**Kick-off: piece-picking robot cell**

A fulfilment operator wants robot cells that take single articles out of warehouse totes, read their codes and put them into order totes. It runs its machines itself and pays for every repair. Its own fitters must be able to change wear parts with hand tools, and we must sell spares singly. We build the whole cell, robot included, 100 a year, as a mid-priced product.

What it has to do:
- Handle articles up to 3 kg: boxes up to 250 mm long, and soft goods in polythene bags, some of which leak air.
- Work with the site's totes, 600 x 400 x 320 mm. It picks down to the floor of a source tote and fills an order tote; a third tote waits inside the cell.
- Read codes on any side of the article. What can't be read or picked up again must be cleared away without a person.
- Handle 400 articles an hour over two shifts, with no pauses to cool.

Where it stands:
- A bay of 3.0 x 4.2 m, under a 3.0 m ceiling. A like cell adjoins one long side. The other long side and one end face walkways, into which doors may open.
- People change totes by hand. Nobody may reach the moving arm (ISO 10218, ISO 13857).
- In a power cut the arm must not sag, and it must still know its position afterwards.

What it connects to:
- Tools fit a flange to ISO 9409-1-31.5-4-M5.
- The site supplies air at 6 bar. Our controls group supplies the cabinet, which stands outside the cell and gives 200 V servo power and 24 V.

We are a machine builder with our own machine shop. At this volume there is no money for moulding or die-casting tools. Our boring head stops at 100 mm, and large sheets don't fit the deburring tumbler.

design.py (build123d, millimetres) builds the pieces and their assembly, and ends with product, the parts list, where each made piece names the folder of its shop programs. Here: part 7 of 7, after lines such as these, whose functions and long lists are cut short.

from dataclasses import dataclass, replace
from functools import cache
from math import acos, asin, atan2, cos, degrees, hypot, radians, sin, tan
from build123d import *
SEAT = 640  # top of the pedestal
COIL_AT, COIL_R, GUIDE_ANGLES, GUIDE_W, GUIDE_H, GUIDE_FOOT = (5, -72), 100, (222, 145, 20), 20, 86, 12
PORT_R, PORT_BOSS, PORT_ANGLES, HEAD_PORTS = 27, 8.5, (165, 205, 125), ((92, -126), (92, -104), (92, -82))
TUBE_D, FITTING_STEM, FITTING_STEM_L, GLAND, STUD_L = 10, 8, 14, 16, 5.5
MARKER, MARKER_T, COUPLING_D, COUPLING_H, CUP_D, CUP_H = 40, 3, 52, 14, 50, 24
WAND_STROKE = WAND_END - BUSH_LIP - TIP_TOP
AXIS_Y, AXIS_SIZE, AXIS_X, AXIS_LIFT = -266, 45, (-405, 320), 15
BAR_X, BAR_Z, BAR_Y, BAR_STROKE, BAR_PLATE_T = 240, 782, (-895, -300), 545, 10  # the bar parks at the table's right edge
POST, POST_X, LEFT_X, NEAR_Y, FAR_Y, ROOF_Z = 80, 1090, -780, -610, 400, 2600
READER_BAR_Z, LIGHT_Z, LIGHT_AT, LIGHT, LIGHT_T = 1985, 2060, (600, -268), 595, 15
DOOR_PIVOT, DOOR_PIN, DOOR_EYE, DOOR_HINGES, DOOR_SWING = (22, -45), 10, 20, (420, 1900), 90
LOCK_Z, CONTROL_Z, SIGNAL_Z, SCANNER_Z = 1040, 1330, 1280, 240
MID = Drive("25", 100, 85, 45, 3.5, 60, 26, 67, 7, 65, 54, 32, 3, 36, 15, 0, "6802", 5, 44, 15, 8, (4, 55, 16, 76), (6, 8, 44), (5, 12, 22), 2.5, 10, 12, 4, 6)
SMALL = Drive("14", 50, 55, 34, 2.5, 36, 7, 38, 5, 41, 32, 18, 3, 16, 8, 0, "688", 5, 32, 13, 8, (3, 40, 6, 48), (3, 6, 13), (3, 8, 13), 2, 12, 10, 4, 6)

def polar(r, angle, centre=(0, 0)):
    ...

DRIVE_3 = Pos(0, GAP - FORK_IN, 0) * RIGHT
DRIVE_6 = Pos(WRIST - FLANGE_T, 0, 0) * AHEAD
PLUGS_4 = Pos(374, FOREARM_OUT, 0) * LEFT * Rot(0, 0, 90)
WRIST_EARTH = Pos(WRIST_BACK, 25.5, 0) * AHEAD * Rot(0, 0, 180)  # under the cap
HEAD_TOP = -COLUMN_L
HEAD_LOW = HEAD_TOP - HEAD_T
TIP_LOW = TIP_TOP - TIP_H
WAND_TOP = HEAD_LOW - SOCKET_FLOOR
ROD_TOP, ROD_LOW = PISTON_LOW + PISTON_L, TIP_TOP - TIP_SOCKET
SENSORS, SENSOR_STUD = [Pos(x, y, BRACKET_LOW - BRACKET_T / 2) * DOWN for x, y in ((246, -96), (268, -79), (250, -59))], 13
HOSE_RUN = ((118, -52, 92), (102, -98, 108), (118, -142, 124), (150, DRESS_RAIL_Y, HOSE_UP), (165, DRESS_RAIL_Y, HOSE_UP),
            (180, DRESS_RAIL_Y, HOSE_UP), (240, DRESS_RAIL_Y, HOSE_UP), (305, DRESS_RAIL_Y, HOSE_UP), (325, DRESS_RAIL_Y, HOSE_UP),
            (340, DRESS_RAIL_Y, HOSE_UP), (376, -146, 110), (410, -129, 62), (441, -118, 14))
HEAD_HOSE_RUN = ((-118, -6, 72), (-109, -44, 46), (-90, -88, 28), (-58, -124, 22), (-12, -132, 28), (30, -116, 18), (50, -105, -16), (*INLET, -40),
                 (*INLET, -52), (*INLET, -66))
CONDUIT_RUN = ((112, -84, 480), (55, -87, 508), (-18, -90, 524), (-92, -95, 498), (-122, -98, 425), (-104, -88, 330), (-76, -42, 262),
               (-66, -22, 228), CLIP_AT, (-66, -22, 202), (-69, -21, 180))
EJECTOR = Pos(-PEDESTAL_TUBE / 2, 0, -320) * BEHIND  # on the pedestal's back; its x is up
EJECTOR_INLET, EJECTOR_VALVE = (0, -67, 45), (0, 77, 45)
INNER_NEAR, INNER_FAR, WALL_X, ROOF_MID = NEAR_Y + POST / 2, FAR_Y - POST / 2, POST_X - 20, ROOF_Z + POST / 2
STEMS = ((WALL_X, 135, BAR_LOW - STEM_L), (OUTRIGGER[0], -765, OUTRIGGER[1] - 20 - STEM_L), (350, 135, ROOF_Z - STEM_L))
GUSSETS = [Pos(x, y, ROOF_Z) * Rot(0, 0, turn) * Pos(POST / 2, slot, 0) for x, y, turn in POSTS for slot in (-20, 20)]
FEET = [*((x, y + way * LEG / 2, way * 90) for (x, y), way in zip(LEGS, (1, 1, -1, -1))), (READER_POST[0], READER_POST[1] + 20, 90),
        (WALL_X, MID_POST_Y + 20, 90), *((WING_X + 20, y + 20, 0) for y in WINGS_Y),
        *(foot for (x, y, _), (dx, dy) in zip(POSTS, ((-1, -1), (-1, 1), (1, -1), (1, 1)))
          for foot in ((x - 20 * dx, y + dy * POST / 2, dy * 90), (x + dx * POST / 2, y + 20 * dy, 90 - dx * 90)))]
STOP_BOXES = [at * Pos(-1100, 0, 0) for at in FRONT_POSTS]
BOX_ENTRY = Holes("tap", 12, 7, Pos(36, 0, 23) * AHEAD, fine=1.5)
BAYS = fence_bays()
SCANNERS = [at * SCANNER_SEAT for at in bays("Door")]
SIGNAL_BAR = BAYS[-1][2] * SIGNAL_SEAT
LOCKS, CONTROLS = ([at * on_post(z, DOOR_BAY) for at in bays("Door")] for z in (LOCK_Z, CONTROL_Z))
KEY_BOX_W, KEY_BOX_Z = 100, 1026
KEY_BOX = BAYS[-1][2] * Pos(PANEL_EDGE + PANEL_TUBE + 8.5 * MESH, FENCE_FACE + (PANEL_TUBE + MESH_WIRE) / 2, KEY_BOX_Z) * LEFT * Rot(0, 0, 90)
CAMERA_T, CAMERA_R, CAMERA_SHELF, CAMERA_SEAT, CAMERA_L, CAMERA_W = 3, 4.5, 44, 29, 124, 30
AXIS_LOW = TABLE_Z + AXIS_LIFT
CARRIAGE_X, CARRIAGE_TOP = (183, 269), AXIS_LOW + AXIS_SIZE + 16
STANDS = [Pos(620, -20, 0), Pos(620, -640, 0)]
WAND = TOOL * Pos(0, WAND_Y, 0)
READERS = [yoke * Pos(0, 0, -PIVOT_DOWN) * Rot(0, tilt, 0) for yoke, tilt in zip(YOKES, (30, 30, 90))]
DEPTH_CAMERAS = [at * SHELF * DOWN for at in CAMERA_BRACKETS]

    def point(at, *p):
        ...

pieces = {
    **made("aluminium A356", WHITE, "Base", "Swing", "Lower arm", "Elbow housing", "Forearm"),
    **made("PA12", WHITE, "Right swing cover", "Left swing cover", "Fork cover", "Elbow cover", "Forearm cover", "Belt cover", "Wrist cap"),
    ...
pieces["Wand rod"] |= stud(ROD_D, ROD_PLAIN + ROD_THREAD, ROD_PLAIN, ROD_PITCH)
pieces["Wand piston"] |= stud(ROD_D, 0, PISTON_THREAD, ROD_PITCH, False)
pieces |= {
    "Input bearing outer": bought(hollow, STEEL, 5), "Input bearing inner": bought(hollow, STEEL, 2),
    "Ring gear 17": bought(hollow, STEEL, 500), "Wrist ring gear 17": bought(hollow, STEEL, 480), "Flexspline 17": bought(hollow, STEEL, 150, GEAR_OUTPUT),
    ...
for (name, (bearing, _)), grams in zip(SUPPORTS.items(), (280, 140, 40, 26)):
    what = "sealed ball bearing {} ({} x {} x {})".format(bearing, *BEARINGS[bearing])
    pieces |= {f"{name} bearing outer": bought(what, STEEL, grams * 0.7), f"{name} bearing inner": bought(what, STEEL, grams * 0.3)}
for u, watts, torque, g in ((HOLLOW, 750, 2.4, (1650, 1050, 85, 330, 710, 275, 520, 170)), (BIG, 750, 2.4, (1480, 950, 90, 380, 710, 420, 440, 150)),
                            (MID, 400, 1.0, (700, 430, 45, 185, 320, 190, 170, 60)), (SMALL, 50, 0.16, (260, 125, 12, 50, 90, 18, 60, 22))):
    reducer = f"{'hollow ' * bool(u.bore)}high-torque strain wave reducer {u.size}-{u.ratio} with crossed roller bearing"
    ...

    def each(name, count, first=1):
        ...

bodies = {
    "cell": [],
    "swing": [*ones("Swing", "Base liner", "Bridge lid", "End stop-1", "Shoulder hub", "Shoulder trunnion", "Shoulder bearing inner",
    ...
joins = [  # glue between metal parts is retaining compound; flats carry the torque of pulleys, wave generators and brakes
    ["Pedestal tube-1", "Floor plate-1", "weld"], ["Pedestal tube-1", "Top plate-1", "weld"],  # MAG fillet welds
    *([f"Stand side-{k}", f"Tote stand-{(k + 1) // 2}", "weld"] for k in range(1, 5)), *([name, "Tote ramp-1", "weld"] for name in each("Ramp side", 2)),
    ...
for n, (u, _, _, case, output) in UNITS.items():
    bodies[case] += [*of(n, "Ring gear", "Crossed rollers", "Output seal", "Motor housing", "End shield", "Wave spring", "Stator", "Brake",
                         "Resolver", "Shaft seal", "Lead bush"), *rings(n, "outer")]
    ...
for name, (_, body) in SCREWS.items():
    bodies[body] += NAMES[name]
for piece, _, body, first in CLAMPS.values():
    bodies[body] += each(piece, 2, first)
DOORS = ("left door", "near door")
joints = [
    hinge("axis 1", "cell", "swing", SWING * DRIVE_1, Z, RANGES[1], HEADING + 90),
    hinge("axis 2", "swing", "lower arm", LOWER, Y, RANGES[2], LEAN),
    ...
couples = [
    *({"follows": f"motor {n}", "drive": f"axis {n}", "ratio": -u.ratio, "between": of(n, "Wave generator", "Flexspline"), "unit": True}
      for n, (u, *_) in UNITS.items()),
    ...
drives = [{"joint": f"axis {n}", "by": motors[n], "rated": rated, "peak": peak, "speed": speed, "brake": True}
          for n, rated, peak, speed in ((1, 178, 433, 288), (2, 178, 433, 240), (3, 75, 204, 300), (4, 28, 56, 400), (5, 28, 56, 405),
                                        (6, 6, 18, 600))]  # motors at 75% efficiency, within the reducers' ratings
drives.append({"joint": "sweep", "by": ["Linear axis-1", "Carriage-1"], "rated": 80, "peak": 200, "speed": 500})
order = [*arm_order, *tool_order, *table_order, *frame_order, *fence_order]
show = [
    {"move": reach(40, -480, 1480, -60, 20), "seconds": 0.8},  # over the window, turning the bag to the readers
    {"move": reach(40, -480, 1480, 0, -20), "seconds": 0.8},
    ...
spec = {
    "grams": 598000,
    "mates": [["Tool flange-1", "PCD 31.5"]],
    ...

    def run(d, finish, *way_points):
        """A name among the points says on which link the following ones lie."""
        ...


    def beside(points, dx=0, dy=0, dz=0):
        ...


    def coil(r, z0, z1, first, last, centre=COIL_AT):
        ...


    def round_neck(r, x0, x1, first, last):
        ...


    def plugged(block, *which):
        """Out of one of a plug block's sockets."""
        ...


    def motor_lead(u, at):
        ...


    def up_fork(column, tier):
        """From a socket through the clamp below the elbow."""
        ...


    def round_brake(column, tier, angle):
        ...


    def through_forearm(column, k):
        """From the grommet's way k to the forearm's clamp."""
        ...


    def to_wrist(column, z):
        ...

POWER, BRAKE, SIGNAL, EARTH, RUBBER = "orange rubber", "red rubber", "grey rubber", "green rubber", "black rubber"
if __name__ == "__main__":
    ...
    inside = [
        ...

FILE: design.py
        run(2, BRAKE, "lower arm", *up_fork(0, 0), (-30, 88, 432), (-24, 88, 466), "elbow", (4, 76, 27), (8, 60, 25), (9, 51, 20)),
        run(3, SIGNAL, "lower arm", *up_fork(2, 0), (-4, 88, 424), "elbow", (-3, 83, -6), (0, 75, 8), (4, 63.5, 12)),
        run(3, SIGNAL, "lower arm", *round_brake(3, 0, -95), (-39, 32, 10), (-32, 20, 25), (-22, 12, 40), (-26, 8, 56), (-38, 8, 64), (-40, 8, 70)),
        run(5, POWER, "lower arm", *round_brake(3, 1, -72), (-32, 31, 24), (-20, 22, 38), (-10, 16, 54), (-6, 14, 70)),
        run(4, POWER, "lower arm", *round_brake(2, 1, -46), (-21, 32, 37), (-19, 26, 49), (-10, 25, 56), (-2, 29, 49), *motor_lead(MID, DRIVE_3)),
        run(6.5, POWER, "lower arm", *round_brake(1, 1, -16), (8, 32, 42), (20, 15, 45), (33, 3, 45.5), *through_forearm(1, 0),
            *plugged(PLUGS_4, 1, 1, 1)[::-1]),
        run(5.5, SIGNAL, "lower arm", *round_brake(0, 1, 16), (23, 30, 35), (28, 14, 37), (35, 3.5, 38), *through_forearm(2, 1),
            *plugged(PLUGS_4, 2, 1, 1)[::-1]),
        run(4, POWER, "forearm", *plugged(PLUGS_4, 3, 0, 1), (344, 46, -19), (322, 42, -17), (308, 28, -16), (307, -4, -13), (320, -18, -12)),
        run(2.5, SIGNAL, "forearm", *plugged(PLUGS_4, 0, 0, 1), (345, 48, 16), (345, 32, 10)),
        run(4, POWER, "forearm", *to_wrist(1, 2), (0, 34, 0), *motor_lead(SMALL, DRIVE_6)),
        run(2, BRAKE, "forearm", *to_wrist(0, 7), (-7, 33, -1), (-11, 23, 0), (-13, 16, 0)),
        run(2, SIGNAL, "forearm", *to_wrist(2, -3), (-3, 35, 5), (-8, 24, 6), (-15, 18.5, 6), (-23, 17.5, 6), (-28, 14.5, 5), (-28, 10.5, 3)),
        run(2, EARTH, "forearm", *to_wrist(3, -7), (3, 38, -6), (-7, 27, -5), (-12, 20.5, -3), (-18, 18.5, -1), point(WRIST_EARTH, 0, 7, 7)),
    ]
    COLOURS = ("#c8201a plastic", "#1e6b34 plastic", "#e8b41a plastic")
    IN_CONDUIT = CONDUIT_RUN[::-1]
    outside = [
        run(16, RUBBER, "base", (-175, 29, 56), (-240, 29, 30), (-290, 29, -120), (-300, 29, -520), (-380, 29, 8 - SEAT)),
        run(10, RUBBER, "base", (-171, -5, 56), (-230, -5, 30), (-275, -5, -120), (-285, -5, -540), (-370, -5, 5 - SEAT)),
        run(24, "#a9aaa4 plastic", "lower arm", CONDUIT_RUN[-1], (-90, -14, 110), (-130, 10, 20), "base", (-150, 10, 325), (-250, -30, 298),
            (-338, -120, 290), (-411, -236, 275), (-440, -330, 120), (-440, -350, -480), (-520, -350, 12 - SEAT)),
        run(46, "#161616 plastic", "forearm", HOSE_RUN[0], (140, 8, 88), (142, 70, 52), (96, 88, 34), "elbow", (5, 88, 92), "lower arm",
            (-100, 90, 485), (-132, 84, 330), (-130, 66, 150), "base", (-175, 20, 330), (-195, -100, 230), (-200, -205, 130), (-210, -260, -100),
            (-178, -240, -240), (-135, -160, -312), point(EJECTOR, *EJECTOR_INLET)),
        *(run(d, finish, "base", point(EJECTOR * Pos(dz, 0, 0), *EJECTOR_VALVE), (-125, 120, dz - 335), (-150, 150 + dz, -440),
              (-220, 120 + dz, -590), (-340, 100 + dz, d / 2 - SEAT))
          for d, finish, dz in ((12, "#2a62c8 plastic", -12), (4, RUBBER, 14))),
        run(48, "#161616 plastic", "forearm", HOSE_RUN[-1], "tool", HEAD_HOSE_RUN[0]),
        run(8, RUBBER, "lower arm", *beside(IN_CONDUIT, dy=4), "forearm", *round_neck(52, 128, 152, 215, 900), (172, -60, 34), (192, -68, 61),
            (220, -70, 62)),  # air for the valves
        run(6, RUBBER, "lower arm", *beside(IN_CONDUIT, dy=-4), "forearm", *round_neck(56, 148, 172, 215, 900), (180, -72, 28), (192, -88, 60),
            (220, -90, 62)),
        *(run(4, RUBBER, "forearm", point(at * Pos(0, 0, 13) * Rot(0, -55, 0), 0, 0, 66), (165 + 5 * k, at.position.Y, -108), (150 + 7 * k, -84, -60),
              (166, -92 - 4 * k, 20), (190, -98, 58 + 6 * k), (220, -98, 58 + 6 * k)) for k, at in enumerate(SENSORS)),
        *(run(4, RUBBER, "forearm", point(at, 0, 0, -SENSOR_STUD), point(at, -2, 0, -SENSOR_STUD - 9), point(at, -16, 0, -42),
              (212, -82 + 5 * k, 18), (193, -82 + 5 * k, 44), (202, -82 + 5 * k, 68), (220, -82 + 5 * k, 70)) for k, at in enumerate(SENSORS)),  # air
    ]
    for k, colour in enumerate(COLOURS):
        port, tip = HEAD_PORTS[k], polar(PORT_R, PORT_ANGLES[k])
        outside += [
            run(TUBE_D, colour, "forearm", (330, -94 + 11 * k, 61), (352, -94 + 11 * k, 62), (372 + 11 * k, -99 + 3 * k, 48),
                (377 + 11 * k, -98, -20), (378 + 10 * k, -88, -66),
                "tool", *coil(COIL_R + 7, HEAD_TOP + 74 - 10 * k, HEAD_TOP + 56 - 10 * k, 130, 655), (port[0], port[1] - 22, HEAD_TOP + 46),
                (*port, HEAD_TOP + 16), (*port, HEAD_LOW - 22),
                (port[0] - 12, port[1], HEAD_LOW - 50), (34, -136 - 4 * k, -186 - 10 * k), (-24 + 7 * k, -122 - 7 * k, -248),
                (*((-38, -96), (-34, -110), (-34, -76))[k], -340), "tip", (*tip, 48), (*tip, 16)),
            run(5, COLOURS[k] if k else RUBBER, "forearm", (330, -90 + 8 * k, 71), (380 + 5 * k, -88, 66), (408 + 6 * k, -94, 0),
                (407 + 6 * k, -86, -62), "tool", *coil(COIL_R - 2, HEAD_TOP + 74 - 6 * k, HEAD_TOP + 52 - 6 * k, 135, 755,
                                                       (COIL_AT[0], COIL_AT[1] + 6)), (58, -8 - 5 * k, HEAD_TOP + 32),
                (22, -40 - 5 * k, HEAD_TOP + 18), (2 - 6 * k, -44, HEAD_TOP),
                *(((-8, -46, HEAD_LOW - 16), (-22, -58, HEAD_LOW - 26), (-34, -64, HEAD_LOW - 22)) if k else ((8, -48, HEAD_LOW - 14),
                    (44, -74, HEAD_LOW - 22), (58, -105, HEAD_LOW - 8)))),
        ]
    SWITCH_FRONT = WALL_X - 56
    cell = [
        run(8, RUBBER, "cell", (SWITCH_FRONT + 18, -200, 1965), (1030, -330, 1945), (1025, -480, 1945), (1030, -548, 1860), (1035, -556, 1000),
            (1035, -556, 60), (1060, -500, 4)),
        run(6, "white rubber", "cell", (SWITCH_FRONT + 18, -60, 2030), (1000, -10, 2100), (930, -40, 2130), (860, -80, LIGHT_Z + LIGHT_T)),
        run(6, "yellow rubber", "cell", (SWITCH_FRONT + 18, -60, 1980), (1025, 10, 1890), (1035, 90, 1925), (1040, 170, 1870), (1050, 180, 1765),
            point(READERS[0], 26, 40, -40)),
        run(6, RUBBER, "cell", (SWITCH_FRONT + 18, -200, 2000), (1010, -420, 1990), (1000, -560, 1930), (1010, -680, 1920), (985, -770, 1830),
            (945, -800, 1740), point(READERS[1], 26, 40, -40)),
        run(6, RUBBER, "cell", (SWITCH_FRONT + 18, -110, READER_BAR_Z - 20), (1035, -120, 1850), (1035, -130, 1000), (1035, -140, 200),
            (1010, -220, 30), (900, -330, 4), (820, -330, 4), (620, -330, 4), (400, -330, 4), (320, -345, 4), (150, -560, 20), (70, -690, 80), (5, -660, 190), point(READERS[2], 26, 40, -40)),
        run(5, RUBBER, "cell", (SWITCH_FRONT + 18, -170, READER_BAR_Z - 20), (1036, -240, 1850), (1034, -290, 1700), (1030, -370, 1560),
            *(point(DEPTH_CAMERAS[0], 0, -CAMERA_L / 2 - out, 14 - up) for out, up in ((45, 40), (22, 4), (0, 0)))),
        run(5, "#1e6b34 rubber", "cell", (SWITCH_FRONT + 18, -70, READER_BAR_Z + 70), (1040, -20, 2116), (1050, 60, 2122), (1060, 270, 2170), (1050, 340, 2260),
            (1040, 344, 2460), (950, 350, ROOF_Z + 5), (700, 352, ROOF_Z + 20), (450, 346, ROOF_Z + 20), (384, 280, ROOF_Z + 14),
            *coil(30, ROOF_Z - 12, ROOF_Z - 60, 20, -700, STEMS[2][:2]),
            *(point(DEPTH_CAMERAS[1], 0, -CAMERA_L / 2 - out, 14 - up) for out, up in ((10, 80), (42, 40), (24, 4), (0, 0)))),
        run(5, RUBBER, "cell", (SWITCH_FRONT + 18, -90, READER_BAR_Z + 70), (1030, -30, 2125), (1032, 330, 2190), (1032, 400, 2279)),
        run(5, RUBBER, "cell", (SWITCH_FRONT + 18, -170, READER_BAR_Z + 70), (1025, -340, 2140), (1010, -490, 2260), (1030, -540, 2327)),
        *(run(6, RUBBER, "cell", *(point(at * BOX_ENTRY.face, 0, 0, out) for out in (-BOX_ENTRY.drilled, 20, 44)), point(at, 130, 26 * s, 14),
              *(point(at, down, 27 * s, -20) for down in (230, 300, 600, 920, 1000)), point(at, 1075, 50 * s, 0),
              point(at, 1097, 90 * s, 130))
          for at, s in zip(STOP_BOXES, (-1, 1))),
        *(run(6, RUBBER, "cell", point(at, 58, 0, 60), point(at, 150, 0, 60), point(at, 215, 0, 95), point(at, 237, 0, 170)) for at in SCANNERS),
        *(run(6, RUBBER, "cell", point(at, end, y, out), point(at, end + 50, y, out), *(point(at, z - up, y, off) for up, off in ((900, out), (820, 16), (700, 16), (450, 16), (200, 16), (90, 16))),
              point(at, z - 20, y, 35), point(at, z - 3, y, 110))
          for places, z, end, y, out in ((LOCKS, LOCK_Z, 58, -8, 24), (CONTROLS, CONTROL_Z, 55, 24, 24), ([SIGNAL_BAR], SIGNAL_Z, 110, 0, 24)) for at in places),
        run(6, RUBBER, "cell", *(point(KEY_BOX, down, 0, out) for down, out in ((KEY_BOX_W / 2, 24), (500, 24), (850, 24), (KEY_BOX_Z - 80, 24),
                                                                                  (KEY_BOX_Z - 20, 0), (KEY_BOX_Z - 3, -90)))),
        run(10, RUBBER, "cell", (AXIS_X[0] - 60, AXIS_Y, AXIS_LOW - 6), (AXIS_X[0] - 60, AXIS_Y + 16, 620), (-440, -200, 60), (-440, -120, 5)),
        run(11, "#2a1214 plastic", "crossbar", (CARRIAGE_X[0], AXIS_Y + 46, CARRIAGE_TOP - 2), "cell", (-60, AXIS_Y + 46, 822),
            (-170, AXIS_Y + 46, 820), (-205, AXIS_Y + 46, 786), (-170, AXIS_Y + 46, 754), (-90, AXIS_Y + 44, 760), (-40, AXIS_Y + 22, 785)),  # cable chain
        run(4, "#3a1416 rubber", "crossbar", (BAR_X + 22, BAR_Y[0] + 3, BAR_Z + 29), (BAR_X + 50, BAR_Y[0] + 20, BAR_Z + 10),
            (BAR_X + 36, BAR_Y[0] + 70, BAR_Z), (BAR_X + 25, BAR_Y[0] + 140, BAR_Z), (BAR_X + 25, BAR_Y[1] - 140, BAR_Z),
            (BAR_X + 28, BAR_Y[1] - 60, BAR_Z + 4), (BAR_X + 42, BAR_Y[1], BAR_Z + 36), (CARRIAGE_X[1], AXIS_Y, CARRIAGE_TOP - 4)),
    ]
    cables = [*inside, *outside, *cell]


    product = {
        "name": "Piece-picking robot cell",
        "yearly": 100,
        "pieces": pieces,
        "bodies": bodies,
        "joins": joins,
        "joints": joints,
        "couples": couples,
        "drives": drives,
        "tools": [{"on": "Suction cup-1", "at": point(WAND, 0, 0, TIP_LOW - COUPLING_H - CUP_H), "payload_kg": 3}],  # 5 kg at the flange, less the tool's 2
        "stops": [{"joint": "wand", "at": 0, "between": ["Wand bumper-1", "Wand bush-1"]},
                  {"joint": "wand", "at": WAND_STROKE, "between": ["Tip block-1", "Wand bush-1"]},
                  *({"joint": name, "at": angle, "between": [f"Door-{k}", f"Door {stop}-{k}"]}
                    for k, name in enumerate(DOORS, 1) for angle, stop in ((0, "lock"), (DOOR_SWING, "hinge")))],
        "springs": [{"copy": "Wand spring-1", "from": ["tool", point(WAND, 0, 0, WAND_TOP)], "to": ["tip", point(WAND, 0, 0, ROD_TOP)]}],
        "cables": cables,
        "order": order,
        "show": show,
        "stands": False,
        "mounted": ["Floor plate-1", "Tote ramp-1", *each("Tote stand", len(STANDS)), *each("Gusset", len(FEET), len(GUSSETS) + 1),
                    *each("Fence post", len(BAYS))],  # anchored to the floor
        "spec": spec,
    }
